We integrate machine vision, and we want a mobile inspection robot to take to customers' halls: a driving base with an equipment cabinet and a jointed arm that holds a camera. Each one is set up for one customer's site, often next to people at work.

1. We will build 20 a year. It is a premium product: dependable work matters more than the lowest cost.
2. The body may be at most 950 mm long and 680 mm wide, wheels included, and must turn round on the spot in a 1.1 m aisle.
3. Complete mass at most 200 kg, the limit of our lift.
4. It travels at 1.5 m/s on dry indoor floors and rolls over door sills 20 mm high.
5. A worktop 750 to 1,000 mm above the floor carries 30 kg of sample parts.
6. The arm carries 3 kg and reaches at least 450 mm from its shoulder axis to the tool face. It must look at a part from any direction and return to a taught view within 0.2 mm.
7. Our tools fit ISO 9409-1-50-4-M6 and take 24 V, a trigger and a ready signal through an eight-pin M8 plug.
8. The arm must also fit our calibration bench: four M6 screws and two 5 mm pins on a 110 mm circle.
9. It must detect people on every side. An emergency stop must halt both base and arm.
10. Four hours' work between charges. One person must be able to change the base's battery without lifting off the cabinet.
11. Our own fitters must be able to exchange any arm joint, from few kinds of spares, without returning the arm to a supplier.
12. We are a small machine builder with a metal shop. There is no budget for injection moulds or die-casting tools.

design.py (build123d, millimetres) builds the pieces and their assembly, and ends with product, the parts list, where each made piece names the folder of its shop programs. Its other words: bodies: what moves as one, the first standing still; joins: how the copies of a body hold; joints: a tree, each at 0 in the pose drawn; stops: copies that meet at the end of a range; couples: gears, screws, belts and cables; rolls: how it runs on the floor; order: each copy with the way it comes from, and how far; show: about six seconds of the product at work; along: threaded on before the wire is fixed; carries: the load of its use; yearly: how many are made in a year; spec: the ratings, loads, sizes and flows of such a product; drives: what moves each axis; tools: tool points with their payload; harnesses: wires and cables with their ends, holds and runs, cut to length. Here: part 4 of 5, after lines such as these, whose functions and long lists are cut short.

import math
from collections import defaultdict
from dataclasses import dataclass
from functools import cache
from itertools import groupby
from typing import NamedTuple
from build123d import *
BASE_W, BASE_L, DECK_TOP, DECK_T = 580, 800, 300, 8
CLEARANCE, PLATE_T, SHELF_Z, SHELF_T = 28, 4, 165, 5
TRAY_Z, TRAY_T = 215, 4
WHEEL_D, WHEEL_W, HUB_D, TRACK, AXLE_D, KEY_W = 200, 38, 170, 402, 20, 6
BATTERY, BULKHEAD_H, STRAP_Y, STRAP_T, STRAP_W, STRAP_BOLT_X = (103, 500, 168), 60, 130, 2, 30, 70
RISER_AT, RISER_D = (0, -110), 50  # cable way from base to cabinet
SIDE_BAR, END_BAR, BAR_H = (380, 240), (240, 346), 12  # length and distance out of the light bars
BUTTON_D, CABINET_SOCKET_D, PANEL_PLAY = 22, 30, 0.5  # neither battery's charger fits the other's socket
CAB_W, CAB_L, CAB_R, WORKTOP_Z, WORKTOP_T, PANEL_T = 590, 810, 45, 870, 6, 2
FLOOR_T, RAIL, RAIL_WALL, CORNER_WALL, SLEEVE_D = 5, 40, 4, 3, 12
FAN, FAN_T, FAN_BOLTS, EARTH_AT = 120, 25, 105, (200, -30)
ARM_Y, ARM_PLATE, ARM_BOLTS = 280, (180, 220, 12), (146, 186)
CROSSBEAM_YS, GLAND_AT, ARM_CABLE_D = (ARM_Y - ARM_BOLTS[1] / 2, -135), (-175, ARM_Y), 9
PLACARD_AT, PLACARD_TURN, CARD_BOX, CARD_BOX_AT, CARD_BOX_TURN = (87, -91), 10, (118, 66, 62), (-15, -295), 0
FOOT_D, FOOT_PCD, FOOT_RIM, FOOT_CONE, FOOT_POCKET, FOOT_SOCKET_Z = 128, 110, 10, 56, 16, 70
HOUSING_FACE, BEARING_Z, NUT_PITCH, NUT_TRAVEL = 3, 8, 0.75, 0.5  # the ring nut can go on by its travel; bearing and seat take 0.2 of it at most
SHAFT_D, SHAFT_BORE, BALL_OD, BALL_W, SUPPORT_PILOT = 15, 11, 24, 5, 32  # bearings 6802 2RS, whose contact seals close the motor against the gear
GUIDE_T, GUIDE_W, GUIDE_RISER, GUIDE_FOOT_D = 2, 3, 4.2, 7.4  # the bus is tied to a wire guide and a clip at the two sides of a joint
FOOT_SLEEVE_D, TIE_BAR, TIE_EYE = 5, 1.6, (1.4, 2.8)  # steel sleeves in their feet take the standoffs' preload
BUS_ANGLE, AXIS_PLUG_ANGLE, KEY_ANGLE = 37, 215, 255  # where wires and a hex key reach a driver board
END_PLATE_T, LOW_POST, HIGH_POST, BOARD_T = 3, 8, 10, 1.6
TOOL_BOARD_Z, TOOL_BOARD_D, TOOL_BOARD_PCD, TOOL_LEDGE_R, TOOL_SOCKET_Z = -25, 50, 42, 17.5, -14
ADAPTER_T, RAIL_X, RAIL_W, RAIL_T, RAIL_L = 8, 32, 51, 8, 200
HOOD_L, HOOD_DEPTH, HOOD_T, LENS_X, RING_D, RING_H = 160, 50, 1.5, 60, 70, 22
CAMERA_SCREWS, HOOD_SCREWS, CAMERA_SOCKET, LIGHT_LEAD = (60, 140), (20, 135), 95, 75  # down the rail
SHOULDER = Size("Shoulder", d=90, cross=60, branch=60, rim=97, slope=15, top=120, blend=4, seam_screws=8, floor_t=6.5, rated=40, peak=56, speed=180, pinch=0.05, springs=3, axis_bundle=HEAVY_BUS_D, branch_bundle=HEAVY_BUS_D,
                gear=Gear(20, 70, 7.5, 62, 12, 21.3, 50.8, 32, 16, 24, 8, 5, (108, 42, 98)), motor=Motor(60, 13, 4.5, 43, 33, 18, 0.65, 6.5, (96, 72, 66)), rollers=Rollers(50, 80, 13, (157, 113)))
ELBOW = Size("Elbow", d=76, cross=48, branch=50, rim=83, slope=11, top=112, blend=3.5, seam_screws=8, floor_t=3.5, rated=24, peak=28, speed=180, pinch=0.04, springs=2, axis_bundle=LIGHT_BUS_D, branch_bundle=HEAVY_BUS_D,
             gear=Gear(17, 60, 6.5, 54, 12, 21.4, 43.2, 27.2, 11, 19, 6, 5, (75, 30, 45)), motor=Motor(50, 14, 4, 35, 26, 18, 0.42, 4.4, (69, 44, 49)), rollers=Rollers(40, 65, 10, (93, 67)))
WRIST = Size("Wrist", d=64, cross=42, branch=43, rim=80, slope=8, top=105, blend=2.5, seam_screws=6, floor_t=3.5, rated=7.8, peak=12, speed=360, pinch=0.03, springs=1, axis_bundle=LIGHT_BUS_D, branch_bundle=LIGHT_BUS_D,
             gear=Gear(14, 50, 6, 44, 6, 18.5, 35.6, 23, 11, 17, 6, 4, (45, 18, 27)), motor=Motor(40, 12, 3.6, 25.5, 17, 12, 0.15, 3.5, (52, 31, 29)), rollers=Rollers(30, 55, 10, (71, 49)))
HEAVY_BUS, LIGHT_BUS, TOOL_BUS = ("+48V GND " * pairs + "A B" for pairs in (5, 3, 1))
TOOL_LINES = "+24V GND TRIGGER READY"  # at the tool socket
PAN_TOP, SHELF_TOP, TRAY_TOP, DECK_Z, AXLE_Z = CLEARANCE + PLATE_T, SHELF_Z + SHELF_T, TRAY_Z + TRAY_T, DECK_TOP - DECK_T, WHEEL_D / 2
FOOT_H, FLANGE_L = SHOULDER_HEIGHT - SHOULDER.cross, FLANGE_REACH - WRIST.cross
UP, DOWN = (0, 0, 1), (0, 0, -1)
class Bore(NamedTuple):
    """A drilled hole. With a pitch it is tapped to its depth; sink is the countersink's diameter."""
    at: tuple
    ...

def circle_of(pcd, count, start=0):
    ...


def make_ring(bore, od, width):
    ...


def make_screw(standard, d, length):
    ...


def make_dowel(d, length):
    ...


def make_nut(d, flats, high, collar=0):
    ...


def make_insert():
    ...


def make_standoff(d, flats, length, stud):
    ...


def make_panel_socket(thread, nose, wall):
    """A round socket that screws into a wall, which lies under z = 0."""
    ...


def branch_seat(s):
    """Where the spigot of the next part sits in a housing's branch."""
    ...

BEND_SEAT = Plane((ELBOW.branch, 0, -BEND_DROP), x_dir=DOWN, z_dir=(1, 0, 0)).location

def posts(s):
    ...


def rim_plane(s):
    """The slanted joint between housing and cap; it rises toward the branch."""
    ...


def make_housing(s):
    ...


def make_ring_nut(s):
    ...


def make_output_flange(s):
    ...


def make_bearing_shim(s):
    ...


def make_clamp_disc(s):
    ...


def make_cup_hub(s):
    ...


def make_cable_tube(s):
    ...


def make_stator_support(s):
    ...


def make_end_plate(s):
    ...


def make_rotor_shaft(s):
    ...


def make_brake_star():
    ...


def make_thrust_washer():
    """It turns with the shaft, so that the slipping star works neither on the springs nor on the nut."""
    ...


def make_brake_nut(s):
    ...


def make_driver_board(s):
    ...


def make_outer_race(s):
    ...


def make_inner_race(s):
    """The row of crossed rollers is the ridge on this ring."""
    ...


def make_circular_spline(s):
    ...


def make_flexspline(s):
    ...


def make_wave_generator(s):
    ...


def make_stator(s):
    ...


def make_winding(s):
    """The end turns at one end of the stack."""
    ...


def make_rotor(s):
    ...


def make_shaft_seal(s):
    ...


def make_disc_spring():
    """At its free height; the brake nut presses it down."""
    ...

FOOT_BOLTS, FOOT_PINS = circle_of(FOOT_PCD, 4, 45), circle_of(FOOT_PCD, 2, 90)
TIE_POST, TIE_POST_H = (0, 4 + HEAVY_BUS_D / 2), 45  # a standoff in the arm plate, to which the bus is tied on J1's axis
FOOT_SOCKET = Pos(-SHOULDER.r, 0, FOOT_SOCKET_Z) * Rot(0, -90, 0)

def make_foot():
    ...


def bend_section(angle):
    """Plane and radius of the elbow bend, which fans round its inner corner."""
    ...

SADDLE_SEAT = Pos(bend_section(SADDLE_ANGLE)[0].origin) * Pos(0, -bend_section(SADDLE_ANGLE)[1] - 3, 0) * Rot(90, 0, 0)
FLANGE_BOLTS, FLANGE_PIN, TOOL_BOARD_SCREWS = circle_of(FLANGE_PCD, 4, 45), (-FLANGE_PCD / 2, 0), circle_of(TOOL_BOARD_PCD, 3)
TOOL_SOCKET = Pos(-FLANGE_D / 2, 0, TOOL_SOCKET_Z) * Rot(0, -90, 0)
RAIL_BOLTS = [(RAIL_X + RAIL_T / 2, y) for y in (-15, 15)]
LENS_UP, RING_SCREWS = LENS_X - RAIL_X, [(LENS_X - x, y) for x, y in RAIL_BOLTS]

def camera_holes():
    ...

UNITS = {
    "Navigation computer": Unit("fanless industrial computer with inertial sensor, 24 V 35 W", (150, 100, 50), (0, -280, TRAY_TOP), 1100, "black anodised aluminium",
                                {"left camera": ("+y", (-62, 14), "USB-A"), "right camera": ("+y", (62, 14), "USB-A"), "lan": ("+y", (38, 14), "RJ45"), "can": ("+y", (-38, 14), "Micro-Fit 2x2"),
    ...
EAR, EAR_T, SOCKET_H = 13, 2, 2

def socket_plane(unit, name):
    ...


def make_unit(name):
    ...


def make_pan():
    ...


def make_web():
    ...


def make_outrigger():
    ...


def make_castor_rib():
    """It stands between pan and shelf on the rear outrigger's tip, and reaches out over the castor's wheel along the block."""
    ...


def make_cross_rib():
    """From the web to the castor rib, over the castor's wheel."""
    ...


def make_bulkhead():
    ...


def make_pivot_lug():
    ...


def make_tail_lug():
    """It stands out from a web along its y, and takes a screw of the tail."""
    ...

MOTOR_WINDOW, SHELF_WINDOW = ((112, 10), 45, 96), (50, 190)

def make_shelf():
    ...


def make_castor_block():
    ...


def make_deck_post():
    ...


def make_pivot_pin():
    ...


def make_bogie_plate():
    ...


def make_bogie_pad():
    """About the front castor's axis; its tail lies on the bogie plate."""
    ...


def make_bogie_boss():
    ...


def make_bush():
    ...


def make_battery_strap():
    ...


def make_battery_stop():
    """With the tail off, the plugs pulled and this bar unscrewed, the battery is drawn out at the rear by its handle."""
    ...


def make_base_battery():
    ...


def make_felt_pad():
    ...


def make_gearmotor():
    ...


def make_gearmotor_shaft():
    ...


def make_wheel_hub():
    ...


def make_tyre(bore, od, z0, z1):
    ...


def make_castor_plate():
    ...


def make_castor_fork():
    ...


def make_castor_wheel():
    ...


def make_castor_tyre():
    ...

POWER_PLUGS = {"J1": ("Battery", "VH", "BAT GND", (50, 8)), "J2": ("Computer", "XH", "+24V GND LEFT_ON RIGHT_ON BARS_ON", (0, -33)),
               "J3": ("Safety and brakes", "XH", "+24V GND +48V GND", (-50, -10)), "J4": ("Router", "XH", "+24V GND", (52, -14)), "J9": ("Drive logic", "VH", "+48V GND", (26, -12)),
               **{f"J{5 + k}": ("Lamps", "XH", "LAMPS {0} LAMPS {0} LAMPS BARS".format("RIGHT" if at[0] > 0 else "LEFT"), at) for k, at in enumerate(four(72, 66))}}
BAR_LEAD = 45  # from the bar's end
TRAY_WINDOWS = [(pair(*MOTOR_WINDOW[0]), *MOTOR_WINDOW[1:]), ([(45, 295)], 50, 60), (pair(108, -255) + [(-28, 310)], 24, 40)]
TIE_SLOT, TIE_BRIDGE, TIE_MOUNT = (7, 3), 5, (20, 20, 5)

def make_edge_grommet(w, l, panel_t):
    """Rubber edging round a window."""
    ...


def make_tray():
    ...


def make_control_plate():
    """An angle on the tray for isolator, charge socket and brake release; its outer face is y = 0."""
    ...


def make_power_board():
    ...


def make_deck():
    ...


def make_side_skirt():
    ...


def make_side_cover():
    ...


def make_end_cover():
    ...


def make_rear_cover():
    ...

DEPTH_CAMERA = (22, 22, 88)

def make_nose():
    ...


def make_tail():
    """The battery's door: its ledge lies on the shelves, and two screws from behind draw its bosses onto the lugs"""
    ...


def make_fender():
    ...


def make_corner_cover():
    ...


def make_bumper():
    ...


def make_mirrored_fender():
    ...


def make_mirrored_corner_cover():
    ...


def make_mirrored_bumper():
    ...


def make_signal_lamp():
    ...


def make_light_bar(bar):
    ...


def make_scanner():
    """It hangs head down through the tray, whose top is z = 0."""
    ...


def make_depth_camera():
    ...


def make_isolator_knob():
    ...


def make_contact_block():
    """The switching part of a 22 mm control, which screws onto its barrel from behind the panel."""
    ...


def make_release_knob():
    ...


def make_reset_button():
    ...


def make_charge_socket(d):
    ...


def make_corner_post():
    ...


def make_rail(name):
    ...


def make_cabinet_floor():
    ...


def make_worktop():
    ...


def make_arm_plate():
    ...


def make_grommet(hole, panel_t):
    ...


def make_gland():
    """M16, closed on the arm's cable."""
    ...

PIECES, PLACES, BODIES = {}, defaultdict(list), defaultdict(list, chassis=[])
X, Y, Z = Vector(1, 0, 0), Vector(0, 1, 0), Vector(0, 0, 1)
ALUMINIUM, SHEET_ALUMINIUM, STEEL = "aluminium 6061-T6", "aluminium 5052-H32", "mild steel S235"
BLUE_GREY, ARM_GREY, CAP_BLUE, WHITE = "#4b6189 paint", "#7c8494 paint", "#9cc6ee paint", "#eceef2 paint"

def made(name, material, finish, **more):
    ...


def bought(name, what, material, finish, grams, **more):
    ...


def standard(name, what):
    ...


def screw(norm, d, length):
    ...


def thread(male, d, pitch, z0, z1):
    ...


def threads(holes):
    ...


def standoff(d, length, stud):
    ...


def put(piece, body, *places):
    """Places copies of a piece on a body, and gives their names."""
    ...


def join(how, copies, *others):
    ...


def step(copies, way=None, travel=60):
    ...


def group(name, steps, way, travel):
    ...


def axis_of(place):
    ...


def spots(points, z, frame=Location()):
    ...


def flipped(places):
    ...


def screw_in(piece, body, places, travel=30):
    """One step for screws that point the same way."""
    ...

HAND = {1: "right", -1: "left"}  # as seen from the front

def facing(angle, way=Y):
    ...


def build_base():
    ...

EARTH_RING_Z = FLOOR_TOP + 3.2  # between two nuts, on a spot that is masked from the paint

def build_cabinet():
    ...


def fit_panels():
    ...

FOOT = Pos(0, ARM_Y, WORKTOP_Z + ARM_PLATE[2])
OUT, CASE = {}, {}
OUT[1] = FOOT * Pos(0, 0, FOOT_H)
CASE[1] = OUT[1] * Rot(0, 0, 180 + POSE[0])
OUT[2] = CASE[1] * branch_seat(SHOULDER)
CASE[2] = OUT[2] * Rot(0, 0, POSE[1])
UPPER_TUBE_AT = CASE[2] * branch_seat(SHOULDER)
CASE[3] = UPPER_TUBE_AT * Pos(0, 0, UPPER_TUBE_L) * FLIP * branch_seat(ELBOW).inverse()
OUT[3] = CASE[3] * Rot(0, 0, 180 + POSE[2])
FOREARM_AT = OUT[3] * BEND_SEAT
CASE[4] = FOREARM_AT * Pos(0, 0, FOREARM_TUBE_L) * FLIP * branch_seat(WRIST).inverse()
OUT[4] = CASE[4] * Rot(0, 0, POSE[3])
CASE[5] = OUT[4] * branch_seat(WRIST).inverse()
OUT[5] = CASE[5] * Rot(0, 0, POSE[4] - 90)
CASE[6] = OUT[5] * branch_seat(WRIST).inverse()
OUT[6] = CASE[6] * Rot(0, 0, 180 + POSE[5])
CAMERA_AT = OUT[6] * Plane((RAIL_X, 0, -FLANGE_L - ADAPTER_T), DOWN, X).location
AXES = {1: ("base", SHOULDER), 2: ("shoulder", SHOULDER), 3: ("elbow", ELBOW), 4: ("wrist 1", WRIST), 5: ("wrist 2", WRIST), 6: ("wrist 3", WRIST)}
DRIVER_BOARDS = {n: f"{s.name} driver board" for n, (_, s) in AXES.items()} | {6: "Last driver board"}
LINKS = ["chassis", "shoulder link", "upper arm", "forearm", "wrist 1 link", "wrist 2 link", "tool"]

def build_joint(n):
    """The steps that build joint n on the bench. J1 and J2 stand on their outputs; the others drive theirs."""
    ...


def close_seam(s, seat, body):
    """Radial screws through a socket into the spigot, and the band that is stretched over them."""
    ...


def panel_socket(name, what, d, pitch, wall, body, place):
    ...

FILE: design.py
def build_arm():
    def joint(n, way):
        return group(AXES[n][0] + " joint", build_joint(n), way, 40)

    def link(name, body, place, way, material=ALUMINIUM, finish="aluminium"):
        return step(put(made(name, material, finish), body, place), way, 40)

    steps = [step(put(standard("Dowel 5x18", "ISO2338 5x18"), "chassis", *spots(FOOT_PINS, -ARM_PLATE[2], FOOT)), Z, 20), screw_in(standoff(5, TIE_POST_H, 6), "chassis", spots([TIE_POST], 0, FOOT)), link("Foot", "chassis", FOOT, Z),
             screw_in(screw("ISO4762", 6, 20), "chassis", spots(FOOT_BOLTS, FOOT_RIM, FOOT), 100), panel_socket("Foot socket", "hybrid panel socket M17 with leads, 2 pins of 63 V 14 A and a twisted data pair", 16, 1.5, 6, "chassis", FOOT * FOOT_SOCKET)]
    steps += joint(1, Z) + close_seam(SHOULDER, OUT[1], LINKS[0]) + joint(2, axis_of(OUT[2])) + close_seam(SHOULDER, OUT[2], LINKS[1])
    steps += [link("Upper tube", LINKS[2], UPPER_TUBE_AT, axis_of(UPPER_TUBE_AT)), *close_seam(SHOULDER, UPPER_TUBE_AT, LINKS[2])]
    steps += joint(3, axis_of(UPPER_TUBE_AT)) + close_seam(ELBOW, CASE[3] * branch_seat(ELBOW), LINKS[2])
    saddle = OUT[3] * SADDLE_SEAT
    steps += [link("Elbow bend", LINKS[3], OUT[3], -axis_of(OUT[3]), "aluminium A356", "#b4b2b8 paint"), *close_seam(ELBOW, OUT[3], LINKS[3]),
              step(put(bought("Cable saddle", "nylon cable saddle 24 x 16, for one M3 screw", "PA6", "white plastic", 4), LINKS[3], saddle), axis_of(saddle), 20),
              screw_in(screw("ISO7380", 3, 6), LINKS[3], [saddle * Pos(0, 0, 2)], 25),
              link("Forearm tube", LINKS[3], FOREARM_AT, axis_of(FOREARM_AT)), *close_seam(WRIST, FOREARM_AT, LINKS[3])]
    steps += joint(4, axis_of(FOREARM_AT)) + close_seam(WRIST, CASE[4] * branch_seat(WRIST), LINKS[3])
    for n in (5, 6):
        steps += joint(n, -axis_of(OUT[n - 1])) + close_seam(WRIST, OUT[n - 1], LINKS[n - 1])
    z = axis_of(OUT[6])
    flange = [link("Tool flange", "tool", OUT[6], None), step(put(made("Tool board", "FR4", "green"), "tool", OUT[6] * Pos(0, 0, TOOL_BOARD_Z)), z, 40),
              screw_in(screw("ISO7380", 3, 6), "tool", spots(TOOL_BOARD_SCREWS, TOOL_BOARD_Z + BOARD_T, OUT[6])), panel_socket("Tool socket", "panel socket M8, 8 pins", 8, 1, 5, "tool", OUT[6] * TOOL_SOCKET)]
    steps += group("tool flange", flange, -z, 30) + close_seam(WRIST, OUT[6], "tool")
    for n, (_, s) in AXES.items():
        body = LINKS[n if n < 3 else n - 1]
        steps += [link(f"{s.name} cap gasket", body, CASE[n] * rim_plane(s).location, axis_of(CASE[n]), "foam", "dark grey foam"),
                  link(f"{s.name} cap", body, CASE[n], axis_of(CASE[n]), "PA12", CAP_BLUE), screw_in(screw("ISO7380", 3, 6), body, spots(posts(s), s.cap_seat, CASE[n]), 20)]
    return steps


RING_LIGHT_AT = CAMERA_AT * Pos(RAIL_L, 0, LENS_UP) * Rot(0, 90, 0)


def fit_camera():
    down, front, face = -axis_of(OUT[6]), axis_of(CAMERA_AT), OUT[6] * Pos(0, 0, -FLANGE_L)
    light = "LED ring light 70 mm, red, 24 V 3 W"
    pin = join("press", put(standard("Dowel 6x12", "ISO2338 6x12"), "tool", *spots([FLANGE_PIN], -6, face)), ["Camera adapter-1"])
    steps = [step(put(made("Camera rail", ALUMINIUM, "aluminium"), "tool", CAMERA_AT)), step(put(made("Camera adapter", ALUMINIUM, "aluminium"), "tool", face * Pos(0, 0, -ADAPTER_T)), -down),
             screw_in(screw("ISO4762", 4, 16), "tool", spots(RAIL_BOLTS, 0, face)), step(pin, -down, 20),
             step(put(bought("Camera", "smart camera with C mount, WLAN with stub aerial, trigger input, ready and light outputs, 24 V 6 W", "aluminium", "black paint", 230, threads=threads(camera_holes())
                             + threads([Bore((HOOD_L - ADAPTER_T, 0, LENS_UP), (-1, 0, 0), 25.4, 5, 0.794)])), "tool", CAMERA_AT), front),
             screw_in(screw("ISO4762", 4, 16), "tool", flipped(spots([(x, 0) for x in CAMERA_SCREWS], 0, CAMERA_AT))),
             step(put(bought("Lens", "C-mount lens 16 mm", "aluminium and glass", "black paint", 80, threads=[thread(True, 25.4, 0.794, 0, -4)]), "tool", CAMERA_AT * Pos(HOOD_L - ADAPTER_T, 0, LENS_UP) * Rot(0, 90, 0)), down, 70),
             step(put(bought("Ring light", light, "aluminium", "#1b2030 paint", 85), "tool", RING_LIGHT_AT) + put(bought("Ring light diffuser", light, "acrylic", "#b5483a plastic", 5), "tool", RING_LIGHT_AT), down),
             screw_in(screw("ISO4762", 4, 16), "tool", spots(RING_SCREWS, 8, RING_LIGHT_AT), 35), step(put(made("Camera hood", SHEET_ALUMINIUM, "#f6eeee paint"), "tool", CAMERA_AT), front)]
    steps += [screw_in(screw("ISO7380", 3, 6), "tool", [CAMERA_AT * Pos(x, side * (RAIL_W / 2 + HOOD_T), RAIL_T / 2) * Rot(-90 * side, 0, 0) for x in HOOD_SCREWS]) for side in (1, -1)]
    return group("camera set", steps, down, 30) + [screw_in(screw("ISO4762", 6, 16), "tool", flipped(spots(FLANGE_BOLTS, -ADAPTER_T, face)))]


def set_out_props():
    placard = put(bought("Placard", "A4 sign holder, leaning", "acrylic", "white plastic", 300, prop=True), "chassis", Pos(*PLACARD_AT, WORKTOP_Z) * Rot(0, 0, PLACARD_TURN))
    box = put(bought("Card box", "desk holder for cards, two pockets", "PS", "#5d88c4 plastic", 150, prop=True), "chassis", Pos(*CARD_BOX_AT, WORKTOP_Z) * Rot(0, 0, CARD_BOX_TURN))
    return [step(join("rests", placard + box, ["Worktop-1"]), Z, 20)]


ORDER = build_base() + build_cabinet() + build_arm() + fit_camera() + fit_panels() + set_out_props()


# Rails
#   48 V, 50 A    base battery > isolator > two contactors in series > motor controller (2 x 24 A at the wheels' peak torque);
#                 charged through the M22 socket in the control plate
#   48 V, 5 A     the battery's fused outlet > isolator's second pole > power board, fused 4 A > the motor controller's logic and precharge
#   48 V, 1 A     power board > the safety controller's two-pole, monitored brake output > drive safety cable > the motor controller's brake inlet
#   24 V, 4 A     power board > navigation computer, safety controller, router; lamps, behind a resetting fuse of 1.5 A;
#                 safety controller, fused 1 A > base stop cable > safety relay, so that the base still drives with the cabinet's battery flat
#   24 V, 40 A    cabinet battery > inverter; its outlets, fused 2.5 A each > vision computer, switch, fans;
#                 switched on by the knob in the rear panel, and charged through the M30 socket there
#   230 V, 3 A    inverter > arm controller; the cabinet is bonded to the inverter's earth by a stud of its own
#   48 V, 12 A    arm controller > arm cable > J1, J2, J3; lifting 3 kg at full speed takes 7 A. The controller plans moves within this rail
#                 and the next, and its chopper burns what the joints give back. Each bridge switches at 40 kHz from a DC link of its own
#                 (188, 94 or 47 uF by the joint's size), with a suppressor across it
#   48 V, 5 A     fuse on the elbow's board > J4, J5, J6
#   48 V, 0.75 A  fuse on the last driver board > slip ring > tool board
#   24 V, 0.6 A   tool board > tool socket > camera > ring light
# Loads
#   wheel motors and their brakes   motor controller, by the motor cables. Every stop also cuts the brakes' supply. The release switch frees them
#                                   with the contactors open, but only below 0.3 m/s and while no stop button is pressed
#   Hall sensors, motor encoders    motor controller, by the encoder cables; it repeats the counts on the drive safety cable
#   wheel safety encoders           safety controller, by cables of their own; a lost signal, or a speed unlike the drive's, stops the base
#   batteries' charge and alarms    base: CAN > motor controller > navigation computer; cabinet: CAN > vision computer, which at 20 % folds
#                                   the arm and sends the base to its charger
#   cabinet's charge plug           two contacts in its socket > charge interlock cable > safety relay, which opens the base's stop circuit
#   joint motors                    the bridge on the joint's driver board, by its motor leads
#   joint brakes and encoders       solenoid, the rotor's optical sensor and the output's magnetic one sit on that board
#   camera                          triggered by the tool board, the last node of the arm's bus; it judges its pictures itself, and sends them
# by WLAN > router > vision computer
#   scanners                        safety controller, which picks their fields by speed and direction, by the scanner cables;
#                                   scans by Ethernet > router > navigation computer. Depth cameras: computer, by USB
#   lamps and light bars            three switches on the power board, by the four lamp looms
#   stop and reset buttons          safety relay, by their cables; it stops the arm controller by the arm stop cable, and by the base stop cable
#                                   the safety controller, which takes the drive's torque and brake supply off, drops both contactors and reads their mirror contacts.
#                                   The G cores of both cables lead the other way: a person in a scanner's field halts the arm
#   arm's stowed pose               two safe contacts in the arm controller > H cores of the arm stop and base stop cables > safety controller.
#                                   They are open with the arm out or without power, and the base is then held to 0.3 m/s
#   fans                            cabinet battery, by their leads

# For each harness, from each end or tie to the next
FREE_LENGTHS = {
    "Battery leads": [84, 125, 91, 77, 75], "Switched plus": [115], "Contactor link": [71], "Drive plus": [47], "Charge leads": [220], "Board supply": [130, 85, 55, 55],
    "Drive logic supply": [135, 70], "Right motor cable": [215], "Right encoder cable": [215], "Right depth camera cable": [345], "Left motor cable": [215],
    "Right safety encoder cable": [245, 90, 100], "Left safety encoder cable": [235], "Base battery bus cable": [165, 220], "Cabinet battery bus cable": [280], "Charge interlock cable": [170, 160, 435],
    "Left encoder cable": [215], "Left depth camera cable": [345], "Navigation computer supply": [115, 140, 250], "Safety controller supply": [120, 135],
    "Router supply": [185, 110], "Front scanner cable": [190, 125, 155, 54], "Front scanner data cable": [125, 120], "Rear scanner cable": [67, 175],
    "Rear scanner data cable": [110, 270, 165], "Drive bus cable": [100, 80], "Drive safety cable": [66], "Brake release cable": [250, 79],
    "Contactor loom": [80, 130, 43, 140], "Computer patch cable": [135, 145], "Safety patch cable": [105, 105, 105, 100], "Riser patch cable": [495], "Base stop cable": [535],
    "Lamp loom J5": [160, 120, 170, 70, 80], "Lamp loom J6": [230, 120, 140, 155, 100, 95, 215], "Lamp loom J7": [65, 115, 90, 100, 100],
    "Lamp loom J8": [265, 140, 145, 115, 85, 100, 110], "Inverter leads": [345], "Cabinet charge cable": [170, 155, 480], "Mains cord": [200], "Earth lead": [48],
    "Cabinet switch cable": [140, 195, 430], "Vision computer supply": [275], "Network switch supply": [290], "Vision patch cable": [185],
    "Arm patch cable": [165], "Arm stop cable": [180], "Reset cable": [140, 135, 105, 440], "Rear button cable": [155, 185, 100, 395],
    "Front button cable": [435, 140, 390], "Rear fan lead": [140, 215, 385], "Front fan lead": [200], "Base motor leads": [50], "Shoulder motor leads": [50],
    "Elbow motor leads": [50], "Wrist 1 motor leads": [45], "Wrist 2 motor leads": [45], "Wrist 3 motor leads": [45], "Arm cable": [103, 103], "Base bus": [90, 172, 35],
    "Shoulder bus": [29, 165, 35], "Upper arm bus": [29, 245, 26], "Forearm bus": [29, 360, 23], "Wrist 1 bus": [23, 155, 23], "Wrist 2 bus": [23, 155, 23],
    "Slip ring feed": [23], "Slip ring tail": [125], "Tool socket leads": [21], "Camera cable": [165], "Ring light cable": [178],
}
STOP_NETS, GUARD_NETS = "S11 S12 S21 S22", "S11 S12 S21 S22 G11 G12 G21 G22 H11 H12 H21 H22"
CORE_COLOURS = "brown blue black white grey pink violet orange yellow green grey-pink red-blue white-green brown-green".split()
HARNESSES, TRAY_TIES, TIE_MOUNTS = [], [], defaultdict(list)


class Tie(NamedTuple):
    """A cable tie through two slots of the tray, or on a mount that is stuck on top of the piece named."""
    x: float
    y: float
    heading: float
    on: str = ""


def end(copy, by, place, **more):
    """The plug or wire leaves along the place's z."""
    return {"on": copy, "by": by, "at": place.position, "out": axis_of(place), "row": Plane(place).x_dir, **more}


def end_on(copy, by, at, out, **more):
    """The same, from a point and a way in the piece's own coordinates."""
    piece, k = copy.rsplit("-", 1)
    return end(copy, by, PLACES[piece][int(k) - 1] * Plane(at, z_dir=out).location, **more)


def port(name, socket, k=1):
    unit = UNITS[name]
    return end(f"{name}-{k}", unit.sockets[socket][2], Pos(unit.places[k - 1]) * socket_plane(unit, socket).offset(SOCKET_H).location, keyed="labelled")


def header(board, ref, **more):
    return {"board": board, "ref": ref, **more}


def tie_down(tie, d):
    z = UNITS[tie.on].at[2] + UNITS[tie.on].size[2] if tie.on in UNITS else TRAY_TOP
    seat, holder = Pos(tie.x, tie.y, z) * Rot(0, 0, tie.heading), ["Tray-1"]
    if tie.on:
        holder = join("glue", put(bought("Tie mount", "self-adhesive cable tie mount 20 x 20", "PA6", "white plastic", 1), "chassis", seat), [tie.on + "-1"])
        TIE_MOUNTS[tie.on + "-1"] += holder
    else:
        TRAY_TIES.append(seat)
    return {"tie": holder[0], "at": seat.position + Z * (d / 2 + 0.2 + bool(tie.on) * TIE_MOUNT[2]), "along": Plane(seat).x_dir}


def harness(name, after, ends, ways, d=4, cover=None, forks=(), **conductors):
    """ways: for each run its ends, ties, other holds and the points between them; d: the bundle's diameter at the ties."""
    holds, ties, runs, lengths = dict(forks), {}, [], iter(FREE_LENGTHS.get(name, ()))
    for way in ways:
        via = []
        for item in way:
            if isinstance(item, Tie):
                if item not in ties:
                    ties[item] = f"tie {len(ties) + 1}"
                    holds[ties[item]] = tie_down(item, d)
                item = ties[item]
            elif isinstance(item, dict):
                holds[f"grip {len(holds) + 1}"] = item
                item = f"grip {len(holds)}"
            via.append(item)
        via = [entry for item in via[:-1] for entry in ([item, next(lengths, 0)] if isinstance(item, str) else [item])] + via[-1:]
        runs.append({"via": via, "cover": cover} if cover else via)
    HARNESSES.append({"name": name, "after": after, "ends": ends, "holds": holds, "runs": runs, **conductors})


def cable(name, after, a, b, way, kind, d, amps, nets=""):
    cores = [[net, str(k), str(k), colour, amps] for k, (net, colour) in enumerate(zip(nets.split(), CORE_COLOURS), 1)]
    harness(name, after, {"a": a, "b": b}, [["a", *way, "b"]], d, cables=[{"kind": kind, "d": d, "from": "a", "to": "b", **({"cores": cores} if cores else {"amps": amps})}])


def leads(name, after, a, b, way, size, amps, nets, d=4, cover=None, signal_size=None):
    """Single wires, pin to pin. Signals carry next to no current."""
    colours = {"GND": "black", "U": "brown", "V": "grey", "W": "blue"}
    signals = {"A": "twisted pair white", "B": "twisted pair green", "TRIGGER": "orange", "READY": "blue", "PILOT": "white", "LEFT_ON": "yellow", "RIGHT_ON": "green", "BARS_ON": "blue"}
    wires = [[net, f"a.{k}", f"b.{k}", *([f"{signal_size or size} {signals[net]}", 0.05] if net in signals else [f"{size} {colours.get(net, 'red')}", amps])] for k, net in enumerate(nets.split(), 1)]
    harness(name, after, {"a": a, "b": b}, [["a", *way, "b"]], d, cover, wires=wires)


def through(frame, *points):
    return [(frame * Pos(point)).position for point in points]


def wire_arm():
    sizes = [s for _, s in AXES.values()]
    number = {n: sizes[:n].count(s) for n, (_, s) in AXES.items()}
    boards = {n: f"{board}-{number[n] if n < 6 else 1}" for n, board in DRIVER_BOARDS.items()}

    def by_axis(n):
        """The plug toward a joint's output, and the way from it past the wire guide and down the cable tube."""
        s = AXES[n][1]
        arch = (*circle_of(s.plug_r, 1, AXIS_PLUG_ANGLE)[0], s.top - 4.5)
        guide = {"tie": f"{s.name} wire guide-{number[n]}", "at": through(CASE[n], (0, 0, s.board_top + HIGH_POST - GUIDE_T / 2))[0], "along": axis_of(CASE[n])}
        return header(boards[n], "J2", fitted_in_place=True, keyed="by its length"), [*through(CASE[n], arch), guide, *through(CASE[n], (0, 0, s.spline_z), (0, 0, BEARING_Z))]

    def by_branch(n):
        """The plug toward a joint's branch, and the way from it past the wire clip and down the slot."""
        s = AXES[n][1]
        r, mouth = s.support_r, min(s.stack_top, s.cross + s.socket_r - 8)
        clip = {"tie": f"{s.name} wire clip-{number[n]}", "at": through(CASE[n], (*s.clip_eye, s.board_top + GUIDE_T + TIE_EYE[1] / 2))[0], "along": axis_of(CASE[n])}
        return header(boards[n], "J1", fitted_in_place=True, keyed="by its length"), [*through(CASE[n], (r - 7, -s.plug_r / 2, s.board_top + 12.5)), clip, *through(CASE[n], (*s.clip_eye, s.plate_z + 2), (r + 5, -1, mouth), (s.branch - 3, 0, s.cross + 1))]

    def link(name, after, first, second, nets, amps, between=(), gauge="0.14 mm2"):
        # The power wires are laid up round the twisted data pair. A full turn spreads over 112 of J2's axis and 99 of a wrist's:
        # 3200 and 3650 degrees a metre, where 0.14 mm2 bears 3860 and AWG28 4400
        leads(name, after, first[0], second[0], [*first[1], *between, *second[1][::-1]], gauge + " flex PTFE", round(amps / nets.count("GND"), 2), nets, cover="twisted", signal_size="AWG28 flex PTFE")

    def fused(nets):
        return nets.replace("+48V", "FUSED>+48V")

    for n, (name, s) in AXES.items():
        start = end(f"{s.name} winding-{2 * number[n]}", "lead", CASE[n] * Plane((s.motor.od / 2 - 1.9, 2.5, s.stack_top + 2.5), Y, X).location, pitch=1.4)
        way = through(CASE[n], (s.support_r - 3.5, 2.5, s.plate_top), (s.support_r - 4, 3, s.board_top + 2), (s.support_r - 9, s.plug_r / 2, s.board_top + 9))
        leads(f"{name.capitalize()} motor leads", boards[n], start, header(boards[n], "J3", out=axis_of(CASE[n])), way, "AWG20 PTFE" if s is SHOULDER else "AWG22 PTFE", s.motor.amps, "U V W")
    gland = {"by": "Cable gland-1", "at": (*GLAND_AT, WORKTOP_Z + 15), "along": UP}
    cores = [["+48V", "1", "1", "red 1.5 mm2", 12], ["GND", "2", "2", "black 1.5 mm2", 12]]
    cores += [[net, str(k), str(k), colour + " 0.14 mm2", 0.05] for k, (net, colour) in enumerate((("A", "white"), ("B", "green")), 3)]
    harness("Arm cable", "Foot socket-1", {"a": port("Arm controller", "arm") | {"fitted_in_place": True}, "b": end_on("Foot socket-1", "M17 4", (0, 0, 17), UP)}, [["a", gland, "b"]],
            cables=[{"kind": "4x1.5 hybrid cable with a screened pair", "d": ARM_CABLE_D, "from": "a", "to": "b", "cores": cores}])
    post = {"tie": f"Standoff M5x{TIE_POST_H}-{len(PLACES[f'Standoff M5x{TIE_POST_H}'])}", "at": through(FOOT, (0, 0, TIE_POST_H - 5))[0], "along": UP, "after": "Foot socket-1"}
    foot = end_on("Foot socket-1", "lead", (0, 0, -6), DOWN, pitch=1.1), [*through(FOOT, (-25, 0, FOOT_SOCKET_Z - 15), (-12, 0, TIE_POST_H - 25)), post]
    link("Base bus", "@base joint", foot, by_axis(1), HEAVY_BUS, 12)
    link("Shoulder bus", "@shoulder joint", by_branch(1), by_axis(2), HEAVY_BUS, 12)
    link("Upper arm bus", "@elbow joint", by_branch(2), by_branch(3), HEAVY_BUS, 8)
    link("Forearm bus", "@wrist 1 joint", by_axis(3), by_branch(4), fused(LIGHT_BUS), 5, through(OUT[3], bend_section(45)[0].origin, BEND_SEAT.position))
    link("Wrist 1 bus", "@wrist 2 joint", by_axis(4), by_branch(5), LIGHT_BUS, 4.6, gauge="AWG28")
    link("Wrist 2 bus", "@wrist 3 joint", by_axis(5), by_branch(6), LIGHT_BUS, 2.4, gauge="AWG28")
    leads("Slip ring feed", "Slip ring stator-1", by_axis(6)[0], end_on("Slip ring stator-1", "lead", (0, 0, 1.6), UP, pitch=0.9), by_axis(6)[1][:1], "AWG28 PTFE", 0.3, fused(TOOL_BUS), cover="twisted")
    leads("Slip ring tail", "@wrist 3 joint", end_on("Slip ring rotor-1", "lead", (0, 0, -14), DOWN, pitch=0.9), header("Tool board-1", "J1", fitted_in_place=True), through(OUT[6], (0, 0, BEARING_Z)), "AWG28 PTFE", 0.3, TOOL_BUS, cover="twisted")
    leads("Tool socket leads", "Tool socket-1", header("Tool board-1", "J2", out=axis_of(OUT[6])), end_on("Tool socket-1", "lead", (0, 0, -5), DOWN, pitch=1), [], "AWG28 PTFE", 0.4, TOOL_LINES)
    cable("Camera cable", "@camera set", end_on("Tool socket-1", "M8 8", (0, 0, 8), UP, exit=-axis_of(OUT[6]), row=Plane(OUT[6]).y_dir), end_on("Camera-1", "M8 8", (CAMERA_SOCKET, 0, 0), DOWN),
          through(CAMERA_AT, (CAMERA_SOCKET - 20, 0, -75)), "4x0.25 screened cable", 5.3, 0.4, TOOL_LINES)
    cable("Ring light cable", "Camera hood-1", end_on("Camera-1", "M5 3", (LIGHT_LEAD, 22, LENS_UP), Y), end_on("Ring light-1", "lead", (-22, -16, 0), DOWN),
          through(CAMERA_AT, (LIGHT_LEAD + 15, 62, 45), (125, 30, 60), (165, -5, 56)), "2x0.08 cable", 2.6, 0.13, "+24V GND")

def wire_base():
    laid, z = "Power board-1", TRAY_TOP

    def battery(by, x, height):
        return end("Base battery-1", by, Plane((x, BATTERY[1] / 2, PAN_TOP + height), Z, Y).location, after="Battery stop-1")

    def isolator(x, y):
        return end_on("Isolator block-1", "ferrule", (x, y, -36), DOWN)

    def main(name, a, b, net):
        leads(name, laid, a, b, [], "10 mm2 silicone", 20, net)

    harness("Battery leads", laid, {"battery": battery("SB50", 30, 100), "plus": isolator(-10, 8), "minus": port("Motor controller", "minus")},
            [["battery", "fork", (36, 275, z + 22), Tie(26, 215, 255), Tie(-8, 135, 265), "minus"], ["fork", "plus"]], 6.5, forks={"fork": {"at": (42, 305, 200), "along": UP}},
            wires=[["BAT", "battery.1", "plus.1", "10 mm2 silicone red", 20], ["GND", "battery.2", "minus.1", "10 mm2 silicone black", 20]])
    main("Switched plus", isolator(10, 8), port("Contactor", "in"), "+48V")
    main("Contactor link", port("Contactor", "out"), port("Contactor", "in", 2), "LINK")
    main("Drive plus", port("Contactor", "out", 2), port("Motor controller", "plus"), "DRIVE")
    leads("Charge leads", laid, end_on("Base charge socket-1", "solder", (0, 0, -22), DOWN, pitch=6), battery("MR60 3", -30, 85), [(-14, 342, z + 32), (-30, 320, z), (-30, 312, 160)],
          "2.5 mm2 silicone", 15, "CHARGE GND PILOT", signal_size="1 mm2 silicone")
    harness("Board supply", laid, {"battery": battery("Micro-Fit 2", -30, 140), "in": isolator(-10, -8), "out": isolator(10, -8), "board": header(laid, "J1", keyed="by its length")},
            [["battery", (-28, 294, 195), (-24, 300, z + 15), "fork", (-10, 292, z + 42), (-5, 265, z + 46), "board"], ["in", "fork"], ["out", "fork"]],
            forks={"fork": {"at": (2, 315, z + 36), "along": facing(-45)}},
            wires=[["OUTLET", "battery.1", "in.1", "AWG20 red", 2.7], ["BAT", "out.1", "board.1", "AWG20 red", 2.7], ["GND", "battery.2", "board.2", "AWG20 black", 2.7]])
    leads("Drive logic supply", laid, header(laid, "J9", keyed="by its length"), port("Motor controller", "logic"), [(-33, 212, z + 48), Tie(-32, 130, 270)], "AWG20", 0.4, "+48V GND", 4, "twisted")
    for k, (side, hand) in enumerate(HAND.items(), 1):
        motor, x = f"Gearmotor-{k}", side * MOTOR_WINDOW[0][0]
        cable(f"{hand.capitalize()} motor cable", laid, end_on(motor, "lead", (0, 40, -60), Y), port("Motor controller", hand + " motor"), [(x, 78, 135), (x + 10 * side, 53, 195), (x, 36, z + 10)],
              "5x1.5 cable", 8.8, 10, "U V W BRAKE+ BRAKE-")
        cable(f"{hand.capitalize()} encoder cable", laid, end_on(motor, "lead", (0, -34, -92), -Y), port("Motor controller", hand + " encoder"), [(x - 22 * side, -66, 130), (x + 4 * side, -42, 190), (x - 6 * side, -20, z + 12)],
              "8x0.14 screened cable", 5.4, 0.1, "+5V GND A B INDEX HALL_U HALL_V HALL_W")
        across = [Tie(40, 4, 190, "Motor controller"), (0, -2, z + 50), Tie(-45, -2, 180, "Motor controller")] * (side > 0)
        cable(f"{hand.capitalize()} safety encoder cable", laid, end_on(motor, "lead", (0, 34, -92), Y), port("Safety controller", hand + " encoder"),
              [(x - 26 * side, 66, 130), (x - 14 * side, 42, 185), (x - 10 * side, 18, z + 5), *across], "6x0.14 screened cable", 5, 0.1, "+8V GND SIN SIN_N COS COS_N")
        cable(f"{hand.capitalize()} depth camera cable", laid, end_on(f"Depth camera-{k}", "USB-C", (side * DEPTH_CAMERA[0] / 2, 0, -42), X * side), port("Navigation computer", hand + " camera"),
              [(22 * side, -322, 135), (28 * side, -298, 175), (75 * side, -292, 190), (108 * side, -262, 212), (112 * side, -205, z + 22), (86 * side, -178, z + 18)], "USB cable", 4, 0.4)
    for ref, unit, way, amps in (("J2", "Navigation computer", [(-55, 192, z + 34), Tie(-55, 120, 280), Tie(0, 10, 300, "Motor controller"), (45, -90, z + 42)], 1.5),
                                 ("J3", "Safety controller", [(-125, 232, z + 34), Tie(-178, 175, 265)], 0.7), ("J4", "Router", [(15, 222, z + 40), (65, 185, z + 36), Tie(110, 125, 320)], 0.2)):
        leads(unit + " supply", laid, header(laid, ref, keyed="labelled"), port(unit, "power"), way, "AWG22", amps, POWER_PLUGS[ref][2], 4.4, "twisted")
    signal, safety, patch = ("4x0.25 screened cable", 5.3, 0.2), ("8x0.14 screened cable", 5.4, 0.2), ("Cat6 slim patch cable", 4.5, 0.1)
    ten_cores = ("10x0.14 screened cable", 5.9, 0.5)
    scanners = (("front", [(-195, -115, z + 6), Tie(-110, -155, 0), Tie(10, -160, 0), Tie(131, -236, 315)], [Tie(178, -170, 265)]),
                ("rear", [Tie(-210, 120, 85), (-162, 225, z + 16)], [(150, 112, z + 26), Tie(95, 92, 190), (0, 82, z + 46), (-70, 90, z + 34), Tie(-106, 150, 100), (-128, 235, z + 48)]))
    for k, (where, way, data_way) in enumerate(scanners, 1):
        system, data = [end_on(f"Scanner-{k}", by, facing(45) * 50 + Z * height, facing(45)) for by, height in (("M12 8", 13), ("M12 4", 35))]
        cable(f"{where.capitalize()} scanner cable", laid, port("Safety controller", where + " scanner"), system, way, *safety, "+24V GND OSSD1 OSSD2 FIELD_A1 FIELD_A2 FIELD_B1 FIELD_B2")
        cable(f"{where.capitalize()} scanner data cable", laid, port("Router", where + " scanner"), data, data_way, *patch)
    cable("Drive bus cable", laid, port("Navigation computer", "can"), port("Motor controller", "can"), [Tie(-38, -122, 90, "Tray")], *signal, "CANH CANL GND ENABLE")
    cable("Drive safety cable", laid, port("Safety controller", "drive"), port("Motor controller", "safety"), [], *ten_cores, "STO1 STO2 GND FREED RIGHT_A RIGHT_B LEFT_A LEFT_B BRAKE_SUPPLY BRAKE_RETURN")
    cable("Base battery bus cable", laid, battery("Micro-Fit 2x2", 36, 150), port("Motor controller", "battery bus"),
          [(56, 292, z), Tie(88, 232, 280, "Contactor"), (66, 110, z + 62)], "3x0.14 screened cable", 4.2, 0.05, "CANH CANL GND")
    cable("Brake release cable", laid, end_on("Release contacts-1", "Micro-Fit 2x2", (0, 0, -36), DOWN), port("Motor controller", "release"), [(-68, 290, z + 54), (-73, 215, z + 50), Tie(-76, 135, 275)],
          "4x0.25 cable", 4.8, 0.1, "RELEASE RELEASE_RETURN FREED GND")
    coils = [(k, pin, f"{net}{k}", colour) for k in (1, 2) for pin, (net, colour) in enumerate((("COIL", "red"), ("COIL_RETURN", "black"), ("MIRROR", "white"), ("MIRROR_RETURN", "blue")), 1)]
    harness("Contactor loom", laid, {"controller": port("Safety controller", "contactors"), "k1": port("Contactor", "coil"), "k2": port("Contactor", "coil", 2)},
            [["controller", Tie(-135, 105, 40), (-90, 132, z + 30), "fork", "k2"], ["fork", (25, 195, z + 26), "k1"]], 5, "ties", {"fork": {"at": (-30, 145, z + 36), "along": X}},
            wires=[[net, f"controller.{4 * k + pin - 4}", f"k{k}.{pin}", "AWG24 " + colour, 0.1] for k, pin, net, colour in coils])
    cable("Computer patch cable", laid, port("Router", "computer"), port("Navigation computer", "lan"), [(200, -115, z + 8), Tie(140, -145, 180), (55, -160, z + 14)], *patch)
    cable("Safety patch cable", laid, port("Router", "safety"), port("Safety controller", "lan"), [Tie(100, -85, 180), Tie(0, -80, 180), Tie(-100, -85, 180)], *patch)
    (x, y), risen = RISER_AT, "Floor grommet-1"
    cable("Riser patch cable", risen, port("Router", "cabinet") | {"after": laid}, port("Network switch", "base"), [(165, -105, z + 12), (50, y - 5, z + 14), (x + 8, y, DECK_TOP), (x + 4, y + 20, 430), (2, -50, 445)], *patch)
    cable("Base stop cable", risen, port("Safety controller", "stop") | {"after": laid}, port("Safety relay", "base"), [(-135, -95, z + 30), (-45, y, z + 32), (x - 8, y, DECK_TOP), (x, y - 5, 440), (45, -75, 475)],
          "14x0.14 screened cable", 6.6, 0.5, GUARD_NETS + " +24V GND")

    # Lamp looms: plug, lamp in the end wall, light bar, and the ways to them
    right, left = [Tie(244, 70, 270, "Tray"), Tie(244, -65, 270, "Tray"), Tie(208, -205, 270)], [Tie(-244, 60, 270, "Tray"), Tie(-244, -75, 270, "Tray"), Tie(-208, -210, 280), Tie(-157, -305, 290)]
    rear, corner = [Tie(15, 340, 0, "Tray"), Tie(125, 322, 0)], [Tie(-135, 300, 170), Tie(-208, 222, 225)]
    looms = [("J5", 1, "End light bar-1", [["board", (-45, 292, z + 30), (-52, 330, z + 8), *rear, "side"], [rear[0], "bar"], [rear[1], "end"]]),
             ("J6", 7, "Side light bar-1", [["board", (0, 195, z + 44), (70, 172, z + 44), Tie(160, 135, 345), *right, "side"], [right[1], "bar"], [right[2], (150, -280, z + 34), "end"]]),
             ("J7", 3, "Side light bar-2", [["board", corner[0], (-175, 260, z + 4), corner[1], "side"], [corner[0], "end"], [corner[1], "bar"]]),
             ("J8", 5, "End light bar-2", [["board", (-100, 185, z + 34), (-170, 125, z + 44), (-225, 115, z + 20), *left, "end"], [left[2], "side"], [left[3], "bar"]])]
    for ref, lamp, bar, ways in looms:
        half, nets = (SIDE_BAR if "Side" in bar else END_BAR), POWER_PLUGS[ref][2].split()
        ends = {"board": header(laid, ref, keyed="labelled"), "end": end_on(f"Signal lamp-{lamp}", "JST PH 2", (0, 0, 6), UP), "side": end_on(f"Signal lamp-{lamp + 1}", "JST PH 2", (0, 0, 6), UP),
                "bar": end_on(bar, "JST PH 2", (half[0] / 2 - BAR_LEAD, half[1], TRAY_Z), UP, keyed="labelled")}
        wires = [[net, f"board.{k + 1}", f"{('end', 'side', 'bar')[k // 2]}.{k % 2 + 1}", "AWG24 " + ("red", "black")[k % 2], 0.1] for k, net in enumerate(nets)]
        harness(f"Lamp loom {ref}", laid, ends, ways, cover="ties", wires=wires)


def wire_cabinet():
    laid, host = "Floor grommet-1", "Arm controller"
    leads("Inverter leads", laid, port("Cabinet battery", "inverter"), port("Inverter", "battery"), [(45, -245, 600), (155, -245, 520)], "6 mm2 silicone", 30, "+24V GND")
    cable("Cabinet charge cable", "@rear panel", end_on("Cabinet charge socket-1", "lead", (0, 0, -22), DOWN), port("Cabinet battery", "charge"),
          [Tie(90, 230, 260, host), Tie(55, 85, 250, host), (-60, -160, 680)], "3x2.5 cable", 8.5, 15, "CHARGE GND PILOT")
    cable("Mains cord", laid, port("Inverter", "mains"), port("Arm controller", "mains"), [(170, -105, 515)], "3x1.0 mains cord", 7, 3, "L N PE")
    harness("Earth lead", "Safety relay-1", {"a": port("Inverter", "earth"), "b": end("Earth stud-1", "ring M4", Plane((*EARTH_AT, EARTH_RING_Z), Z, -Y).location)}, [["a", "b"]],
            wires=[["PE", "a.1", "b.1", "1.5 mm2 green-yellow"]])
    cable("Cabinet switch cable", "@rear panel", end_on("Isolator block-2", "ferrule", (0, 8, -36), DOWN, pitch=20), port("Cabinet battery", "on"),
          [Tie(-105, 240, 260, host), Tie(-175, 70, 265, host), (-195, -130, 670)], "2x0.25 cable", 4.2, 0.05, "ON ON_RETURN")
    for outlet, unit, apex in (("computer", "Vision computer", (-182, -150, 560)), ("switch", "Network switch", (-65, -140, 560))):
        cable(unit + " supply", laid, port("Cabinet battery", outlet), port(unit, "power"), [apex], "2x0.5 cable", 5, 2, "+24V GND")
    cable("Vision patch cable", laid, port("Vision computer", "lan"), port("Network switch", "computer"), [(-100, -32, 455)], "Cat6 slim patch cable", 4.5, 0.1)
    cable("Arm patch cable", laid, port("Arm controller", "lan"), port("Network switch", "controller"), [(-20, -22, 520)], "Cat6 slim patch cable", 4.5, 0.1)
    cable("Cabinet battery bus cable", laid, port("Cabinet battery", "can"), port("Vision computer", "can"), [(-155, -150, 565)], "3x0.14 screened cable", 4.2, 0.05, "CANH CANL GND")
    cable("Charge interlock cable", "@rear panel", end_on("Cabinet charge socket-1", "lead", (-10, 0, -22), DOWN), port("Safety relay", "charger"),
          [Tie(125, 228, 260, host), Tie(80, 80, 255, host), (72, -20, 715), (73, -84, 560)], "4x0.25 cable", 4.8, 0.1, "C11 C12 C21 C22")
    cable("Arm stop cable", laid, port("Arm controller", "stop"), port("Safety relay", "controller"), [(65, -30, 520)], "12x0.14 screened cable", 6.3, 0.1, GUARD_NETS)
    cable("Reset cable", "@rear panel", end_on("Reset contacts-1", "Micro-Fit 2", (0, 0, -36), DOWN), port("Safety relay", "reset"),
          [Tie(-140, 235, 290, host), Tie(-35, 165, 320, host), Tie(-20, 70, 280, host), (5, -5, 690), (25, 18, 450)], "2x0.25 cable", 4.2, 0.05, "RESET RESET_RETURN")
    stop = ("4x0.25 cable", 4.8, 0.1, STOP_NETS)
    for k, (where, way) in enumerate((("rear", [Tie(-205, 225, 280, host), Tie(-70, 125, 330, host), Tie(10, 75, 300, host), (30, 0, 700), (35, -5, 540)]), ("front", [Tie(190, 60, 90, host), (148, 112, 736), Tie(105, 75, 260, host), (95, 0, 700), (90, -10, 540)])), 1):
        cable(f"{where.capitalize()} button cable", f"@{where} panel", end_on(f"Stop contacts-{k}", "Micro-Fit 2x2", (0, 0, -36), DOWN), port("Safety relay", where + " button"), way, *stop)
    for k, (where, way) in enumerate((("rear", [Tie(-50, 250, 260, host), (-95, 150, 750), Tie(-130, 65, 270, host), (-130, -130, 660)]), ("front", [])), 1):
        corner = ((55, 42, -FAN_T), DOWN) if where == "rear" else ((-55, 42, 0), UP)
        cable(f"{where.capitalize()} fan lead", f"@{where} panel", end_on(f"Fan frame-{k}", "lead", *corner), port("Cabinet battery", where + " fan"), way, "2x0.14 cable", 3.5, 0.13, "+24V GND")


def stick_mounts(steps):
    """Puts the tie mounts into the order, each right after the piece that carries it."""
    for done in steps:
        yield done | {"steps": list(stick_mounts(done["steps"]))} if "group" in done else done
        yield from (step(TIE_MOUNTS[copy], Z, 20) for copy in done.get("put", ()) if copy in TIE_MOUNTS)


wire_base()
wire_cabinet()
wire_arm()
ORDER = list(stick_mounts(ORDER))

if __name__ == "__main__":
    assembly = Compound(children=[
        *[at * make_pan() for at in PLACES["Pan"]],  # Pan
        *[at * make_web() for at in PLACES["Web"]],  # Web
        *[at * make_outrigger() for at in PLACES["Outrigger"]],  # Outrigger
        *[at * make_castor_rib() for at in PLACES["Castor rib"]],  # Castor rib
        *[at * make_cross_rib() for at in PLACES["Cross rib"]],  # Cross rib
        *[at * make_pivot_lug() for at in PLACES["Pivot lug"]],  # Pivot lug
        *[at * make_pivot_pin() for at in PLACES["Pivot pin"]],  # Pivot pin
        *[at * make_shelf() for at in PLACES["Shelf"]],  # Shelf
        *[at * make_castor_block() for at in PLACES["Castor block"]],  # Castor block
        *[at * make_deck_post() for at in PLACES["Deck post"]],  # Deck post
        *[at * make_bulkhead() for at in PLACES["Bulkhead"]],  # Bulkhead
        *[at * make_edge_grommet(*SHELF_WINDOW, SHELF_T) for at in PLACES["Edge grommet 50x190"]],  # Edge grommet 50x190
        *[at * make_bogie_plate() for at in PLACES["Bogie plate"]],  # Bogie plate
        *[at * make_bogie_pad() for at in PLACES["Bogie pad"]],  # Bogie pad
        *[at * make_bogie_boss() for at in PLACES["Bogie boss"]],  # Bogie boss
        *[at * make_bush() for at in PLACES["Bush"]],  # Bush
        *[at * make_gearmotor() for at in PLACES["Gearmotor"]],  # Gearmotor
        *[at * make_gearmotor_shaft() for at in PLACES["Gearmotor shaft"]],  # Gearmotor shaft
        *[at * make_wheel_hub() for at in PLACES["Wheel hub"]],  # Wheel hub
        *[at * make_tyre(HUB_D + 0.15, WHEEL_D, 0, WHEEL_W) for at in PLACES["Drive tyre"]],  # Drive tyre
        *[at * make_screw("ISO4762", 6, 20) for at in PLACES["Cap screw M6x20"]],  # Cap screw M6x20
        *[at * make_castor_plate() for at in PLACES["Castor plate"]],  # Castor plate
        *[at * make_castor_fork() for at in PLACES["Castor fork"]],  # Castor fork
        *[at * make_castor_wheel() for at in PLACES["Castor wheel"]],  # Castor wheel
        *[at * make_castor_tyre() for at in PLACES["Castor tyre"]],  # Castor tyre
        *[at * make_screw("ISO7380", 8, 12) for at in PLACES["Button screw M8x12"]],  # Button screw M8x12
        *[at * make_ring(8.4, 30, 3) for at in PLACES["Large washer"]],  # Large washer
        *[at * make_screw("ISO4762", 8, 20) for at in PLACES["Cap screw M8x20"]],  # Cap screw M8x20
        *[at * make_battery_strap() for at in PLACES["Battery strap"]],  # Battery strap
        *[at * make_base_battery() for at in PLACES["Base battery"]],  # Base battery
        *[at * make_screw("ISO7380", 5, 8) for at in PLACES["Button screw M5x8"]],  # Button screw M5x8
        *[at * make_battery_stop() for at in PLACES["Battery stop"]],  # Battery stop
        *[at * make_screw("ISO4762", 4, 16) for at in PLACES["Cap screw M4x16"]],  # Cap screw M4x16
        *[at * make_side_skirt() for at in PLACES["Side skirt"]],  # Side skirt
        *[at * make_fender() for at in PLACES["Fender"]],  # Fender
        *[at * make_mirrored_fender() for at in PLACES["Mirrored fender"]],  # Mirrored fender
        *[at * make_depth_camera() for at in PLACES["Depth camera"]],  # Depth camera
        *[at * make_nose() for at in PLACES["Nose"]],  # Nose
        *[at * make_screw("ISO7380", 4, 8) for at in PLACES["Button screw M4x8"]],  # Button screw M4x8
        *[at * make_tail() for at in PLACES["Tail"]],  # Tail
        *[at * make_tail_lug() for at in PLACES["Tail lug"]],  # Tail lug
        *[at * make_felt_pad() for at in PLACES["Felt pad"]],  # Felt pad
        *[at * make_control_plate() for at in PLACES["Control plate"]],  # Control plate
        *[at * make_charge_socket(BUTTON_D) for at in PLACES["Base charge socket"]],  # Base charge socket
        *[at * make_charge_socket(CABINET_SOCKET_D) for at in PLACES["Cabinet charge socket"]],  # Cabinet charge socket
        *[at * make_nut(BUTTON_D, 27, 4) for at in PLACES["Panel nut M22"]],  # Panel nut M22
        *[at * make_nut(CABINET_SOCKET_D, 36, 4) for at in PLACES["Panel nut M30"]],  # Panel nut M30
        *[at * make_release_knob() for at in PLACES["Release knob"]],  # Release knob
        *[at * make_contact_block() for at in PLACES["Release contacts"]],  # Release contacts
        *[at * make_reset_button() for at in PLACES["Reset button"]],  # Reset button
        *[at * make_contact_block() for at in PLACES["Reset contacts"]],  # Reset contacts
        *[at * make_isolator_knob() for at in PLACES["Isolator knob"]],  # Isolator knob
        *[at * make_contact_block() for at in PLACES["Isolator block"]],  # Isolator block
        *[at * make_tray() for at in PLACES["Tray"]],  # Tray
        *[at * make_edge_grommet(*TRAY_WINDOWS[0][1:], TRAY_T) for at in PLACES["Edge grommet 45x96"]],  # Edge grommet 45x96
        *[at * make_edge_grommet(*TRAY_WINDOWS[1][1:], TRAY_T) for at in PLACES["Edge grommet 50x60"]],  # Edge grommet 50x60
        *[at * make_edge_grommet(*TRAY_WINDOWS[2][1:], TRAY_T) for at in PLACES["Edge grommet 24x40"]],  # Edge grommet 24x40
        *[at * make_light_bar(SIDE_BAR) for at in PLACES["Side light bar"]],  # Side light bar
        *[at * make_screw("ISO7380", 4, 10) for at in PLACES["Button screw M4x10"]],  # Button screw M4x10
        *[at * make_light_bar(END_BAR) for at in PLACES["End light bar"]],  # End light bar
        *[at * make_scanner() for at in PLACES["Scanner"]],  # Scanner
        *[at * make_screw("ISO7380", 4, 6) for at in PLACES["Button screw M4x6"]],  # Button screw M4x6
        *[at * make_side_cover() for at in PLACES["Side cover"]],  # Side cover
        *[at * make_insert() for at in PLACES["Insert M4"]],  # Insert M4
        *[at * make_end_cover() for at in PLACES["End cover"]],  # End cover
        *[at * make_rear_cover() for at in PLACES["Rear cover"]],  # Rear cover
        *[at * make_corner_cover() for at in PLACES["Corner cover"]],  # Corner cover
        *[at * make_bumper() for at in PLACES["Bumper"]],  # Bumper
        *[at * make_screw("TAPPING", 2.9, 9.5) for at in PLACES["Tapping screw"]],  # Tapping screw
        *[at * make_signal_lamp() for at in PLACES["Signal lamp"]],  # Signal lamp
        *[at * make_mirrored_corner_cover() for at in PLACES["Mirrored corner cover"]],  # Mirrored corner cover
        *[at * make_mirrored_bumper() for at in PLACES["Mirrored bumper"]],  # Mirrored bumper
        *[at * make_screw("ISO7380", 4, 12) for at in PLACES["Button screw M4x12"]],  # Button screw M4x12
        *[at * make_standoff(5, 8, 45, 6) for at in PLACES["Standoff M5x45"]],  # Standoff M5x45
        *[at * make_screw("ISO7380", 5, 12) for at in PLACES["Button screw M5x12"]],  # Button screw M5x12
        *[at * make_unit("Navigation computer") for at in PLACES["Navigation computer"]],  # Navigation computer
        *[at * make_unit("Motor controller") for at in PLACES["Motor controller"]],  # Motor controller
        *[at * make_unit("Safety controller") for at in PLACES["Safety controller"]],  # Safety controller
        *[at * make_unit("Router") for at in PLACES["Router"]],  # Router
        *[at * make_unit("Contactor") for at in PLACES["Contactor"]],  # Contactor
        *[at * make_standoff(3, 5, 10, 6) for at in PLACES["Standoff M3x10"]],  # Standoff M3x10
        *[at * make_power_board() for at in PLACES["Power board"]],  # Power board
        *[at * make_screw("ISO7380", 3, 6) for at in PLACES["Button screw M3x6"]],  # Button screw M3x6
        *[at * make_deck() for at in PLACES["Deck"]],  # Deck
        *[at * make_screw("ISO10642", 8, 20) for at in PLACES["Countersunk screw M8x20"]],  # Countersunk screw M8x20
        *[at * make_cabinet_floor() for at in PLACES["Cabinet floor"]],  # Cabinet floor
        *[at * make_corner_post() for at in PLACES["Corner post"]],  # Corner post
        *[at * make_rail("End rail") for at in PLACES["End rail"]],  # End rail
        *[at * make_rail("Arm rail") for at in PLACES["Arm rail"]],  # Arm rail
        *[at * make_rail("Side rail") for at in PLACES["Side rail"]],  # Side rail
        *[at * make_rail("Crossbeam") for at in PLACES["Crossbeam"]],  # Crossbeam
        *[at * make_screw("ISO10642", 4, 16) for at in PLACES["Earth stud"]],  # Earth stud
        *[at * make_nut(4, 7, 3.2) for at in PLACES["Nut M4"]],  # Nut M4
        *[at * make_screw("ISO4762", 8, 16) for at in PLACES["Cap screw M8x16"]],  # Cap screw M8x16
        *[at * make_unit("Arm controller") for at in PLACES["Arm controller"]],  # Arm controller
        *[at * make_unit("Cabinet battery") for at in PLACES["Cabinet battery"]],  # Cabinet battery
        *[at * make_unit("Inverter") for at in PLACES["Inverter"]],  # Inverter
        *[at * make_unit("Vision computer") for at in PLACES["Vision computer"]],  # Vision computer
        *[at * make_unit("Network switch") for at in PLACES["Network switch"]],  # Network switch
        *[at * make_unit("Safety relay") for at in PLACES["Safety relay"]],  # Safety relay
        *[at * make_nut(4, 7, 3.2, 1.8) for at in PLACES["Lock nut M4"]],  # Lock nut M4
        *[at * make_gland() for at in PLACES["Cable gland"]],  # Cable gland
        *[at * make_grommet(RISER_D, FLOOR_T) for at in PLACES["Floor grommet"]],  # Floor grommet
        *[at * make_worktop() for at in PLACES["Worktop"]],  # Worktop
        *[at * make_screw("ISO10642", 4, 12) for at in PLACES["Countersunk screw M4x12"]],  # Countersunk screw M4x12
        *[at * make_arm_plate() for at in PLACES["Arm plate"]],  # Arm plate
        *[at * make_screw("ISO10642", 8, 70) for at in PLACES["Countersunk screw M8x70"]],  # Countersunk screw M8x70
        *[at * make_ring(8.4, SLEEVE_D, RAIL - RAIL_WALL) for at in PLACES["Spacer sleeve"]],  # Spacer sleeve
        *[at * make_nut(8, 13, 6.8) for at in PLACES["Nut M8"]],  # Nut M8
        *[at * make_dowel(5, 18) for at in PLACES["Dowel 5x18"]],  # Dowel 5x18
        *[at * make_foot() for at in PLACES["Foot"]],  # Foot
        *[at * make_panel_socket(16, 17, 6) for at in PLACES["Foot socket"]],  # Foot socket
        *[at * make_housing(SHOULDER) for at in PLACES["Shoulder housing"]],  # Shoulder housing
        *[at * make_stator_support(SHOULDER) for at in PLACES["Shoulder stator support"]],  # Shoulder stator support
        *[at * make_rotor_shaft(SHOULDER) for at in PLACES["Shoulder rotor shaft"]],  # Shoulder rotor shaft
        *[at * make_end_plate(SHOULDER) for at in PLACES["Shoulder end plate"]],  # Shoulder end plate
        *[at * make_ring_nut(SHOULDER) for at in PLACES["Shoulder ring nut"]],  # Shoulder ring nut
        *[at * make_output_flange(SHOULDER) for at in PLACES["Shoulder output flange"]],  # Shoulder output flange
        *[at * make_clamp_disc(SHOULDER) for at in PLACES["Shoulder clamp disc"]],  # Shoulder clamp disc
        *[at * make_cup_hub(SHOULDER) for at in PLACES["Shoulder cup hub"]],  # Shoulder cup hub
        *[at * make_cable_tube(SHOULDER) for at in PLACES["Shoulder cable tube"]],  # Shoulder cable tube
        *[at * make_driver_board(SHOULDER) for at in PLACES["Shoulder driver board"]],  # Shoulder driver board
        *[at * make_stator(SHOULDER) for at in PLACES["Shoulder stator"]],  # Shoulder stator
        *[at * make_winding(SHOULDER) for at in PLACES["Shoulder winding"]],  # Shoulder winding
        *[at * make_rotor(SHOULDER) for at in PLACES["Shoulder rotor"]],  # Shoulder rotor
        *[at * make_circular_spline(SHOULDER) for at in PLACES["Shoulder circular spline"]],  # Shoulder circular spline
        *[at * make_flexspline(SHOULDER) for at in PLACES["Shoulder flexspline"]],  # Shoulder flexspline
        *[at * make_wave_generator(SHOULDER) for at in PLACES["Shoulder wave generator"]],  # Shoulder wave generator
        *[at * make_outer_race(SHOULDER) for at in PLACES["Shoulder bearing outer ring"]],  # Shoulder bearing outer ring
        *[at * make_inner_race(SHOULDER) for at in PLACES["Shoulder bearing inner ring"]],  # Shoulder bearing inner ring
        *[at * make_shaft_seal(SHOULDER) for at in PLACES["Shoulder shaft seal"]],  # Shoulder shaft seal
        *[at * make_ring(SHAFT_D + 0.1, 18, 1.5) for at in PLACES["Brake spacer"]],  # Brake spacer
        *[at * make_brake_star() for at in PLACES["Brake star"]],  # Brake star
        *[at * make_disc_spring() for at in PLACES["Disc spring"]],  # Disc spring
        *[at * make_thrust_washer() for at in PLACES["Thrust washer"]],  # Thrust washer
        *[at * make_brake_nut(SHOULDER) for at in PLACES["Shoulder brake nut"]],  # Shoulder brake nut
        *[at * make_brake_nut(ELBOW) for at in PLACES["Elbow brake nut"]],  # Elbow brake nut
        *[at * make_brake_nut(WRIST) for at in PLACES["Wrist brake nut"]],  # Wrist brake nut
        *[at * make_bearing_shim(SHOULDER) for at in PLACES["Shoulder bearing shim"]],  # Shoulder bearing shim
        *[at * make_bearing_shim(ELBOW) for at in PLACES["Elbow bearing shim"]],  # Elbow bearing shim
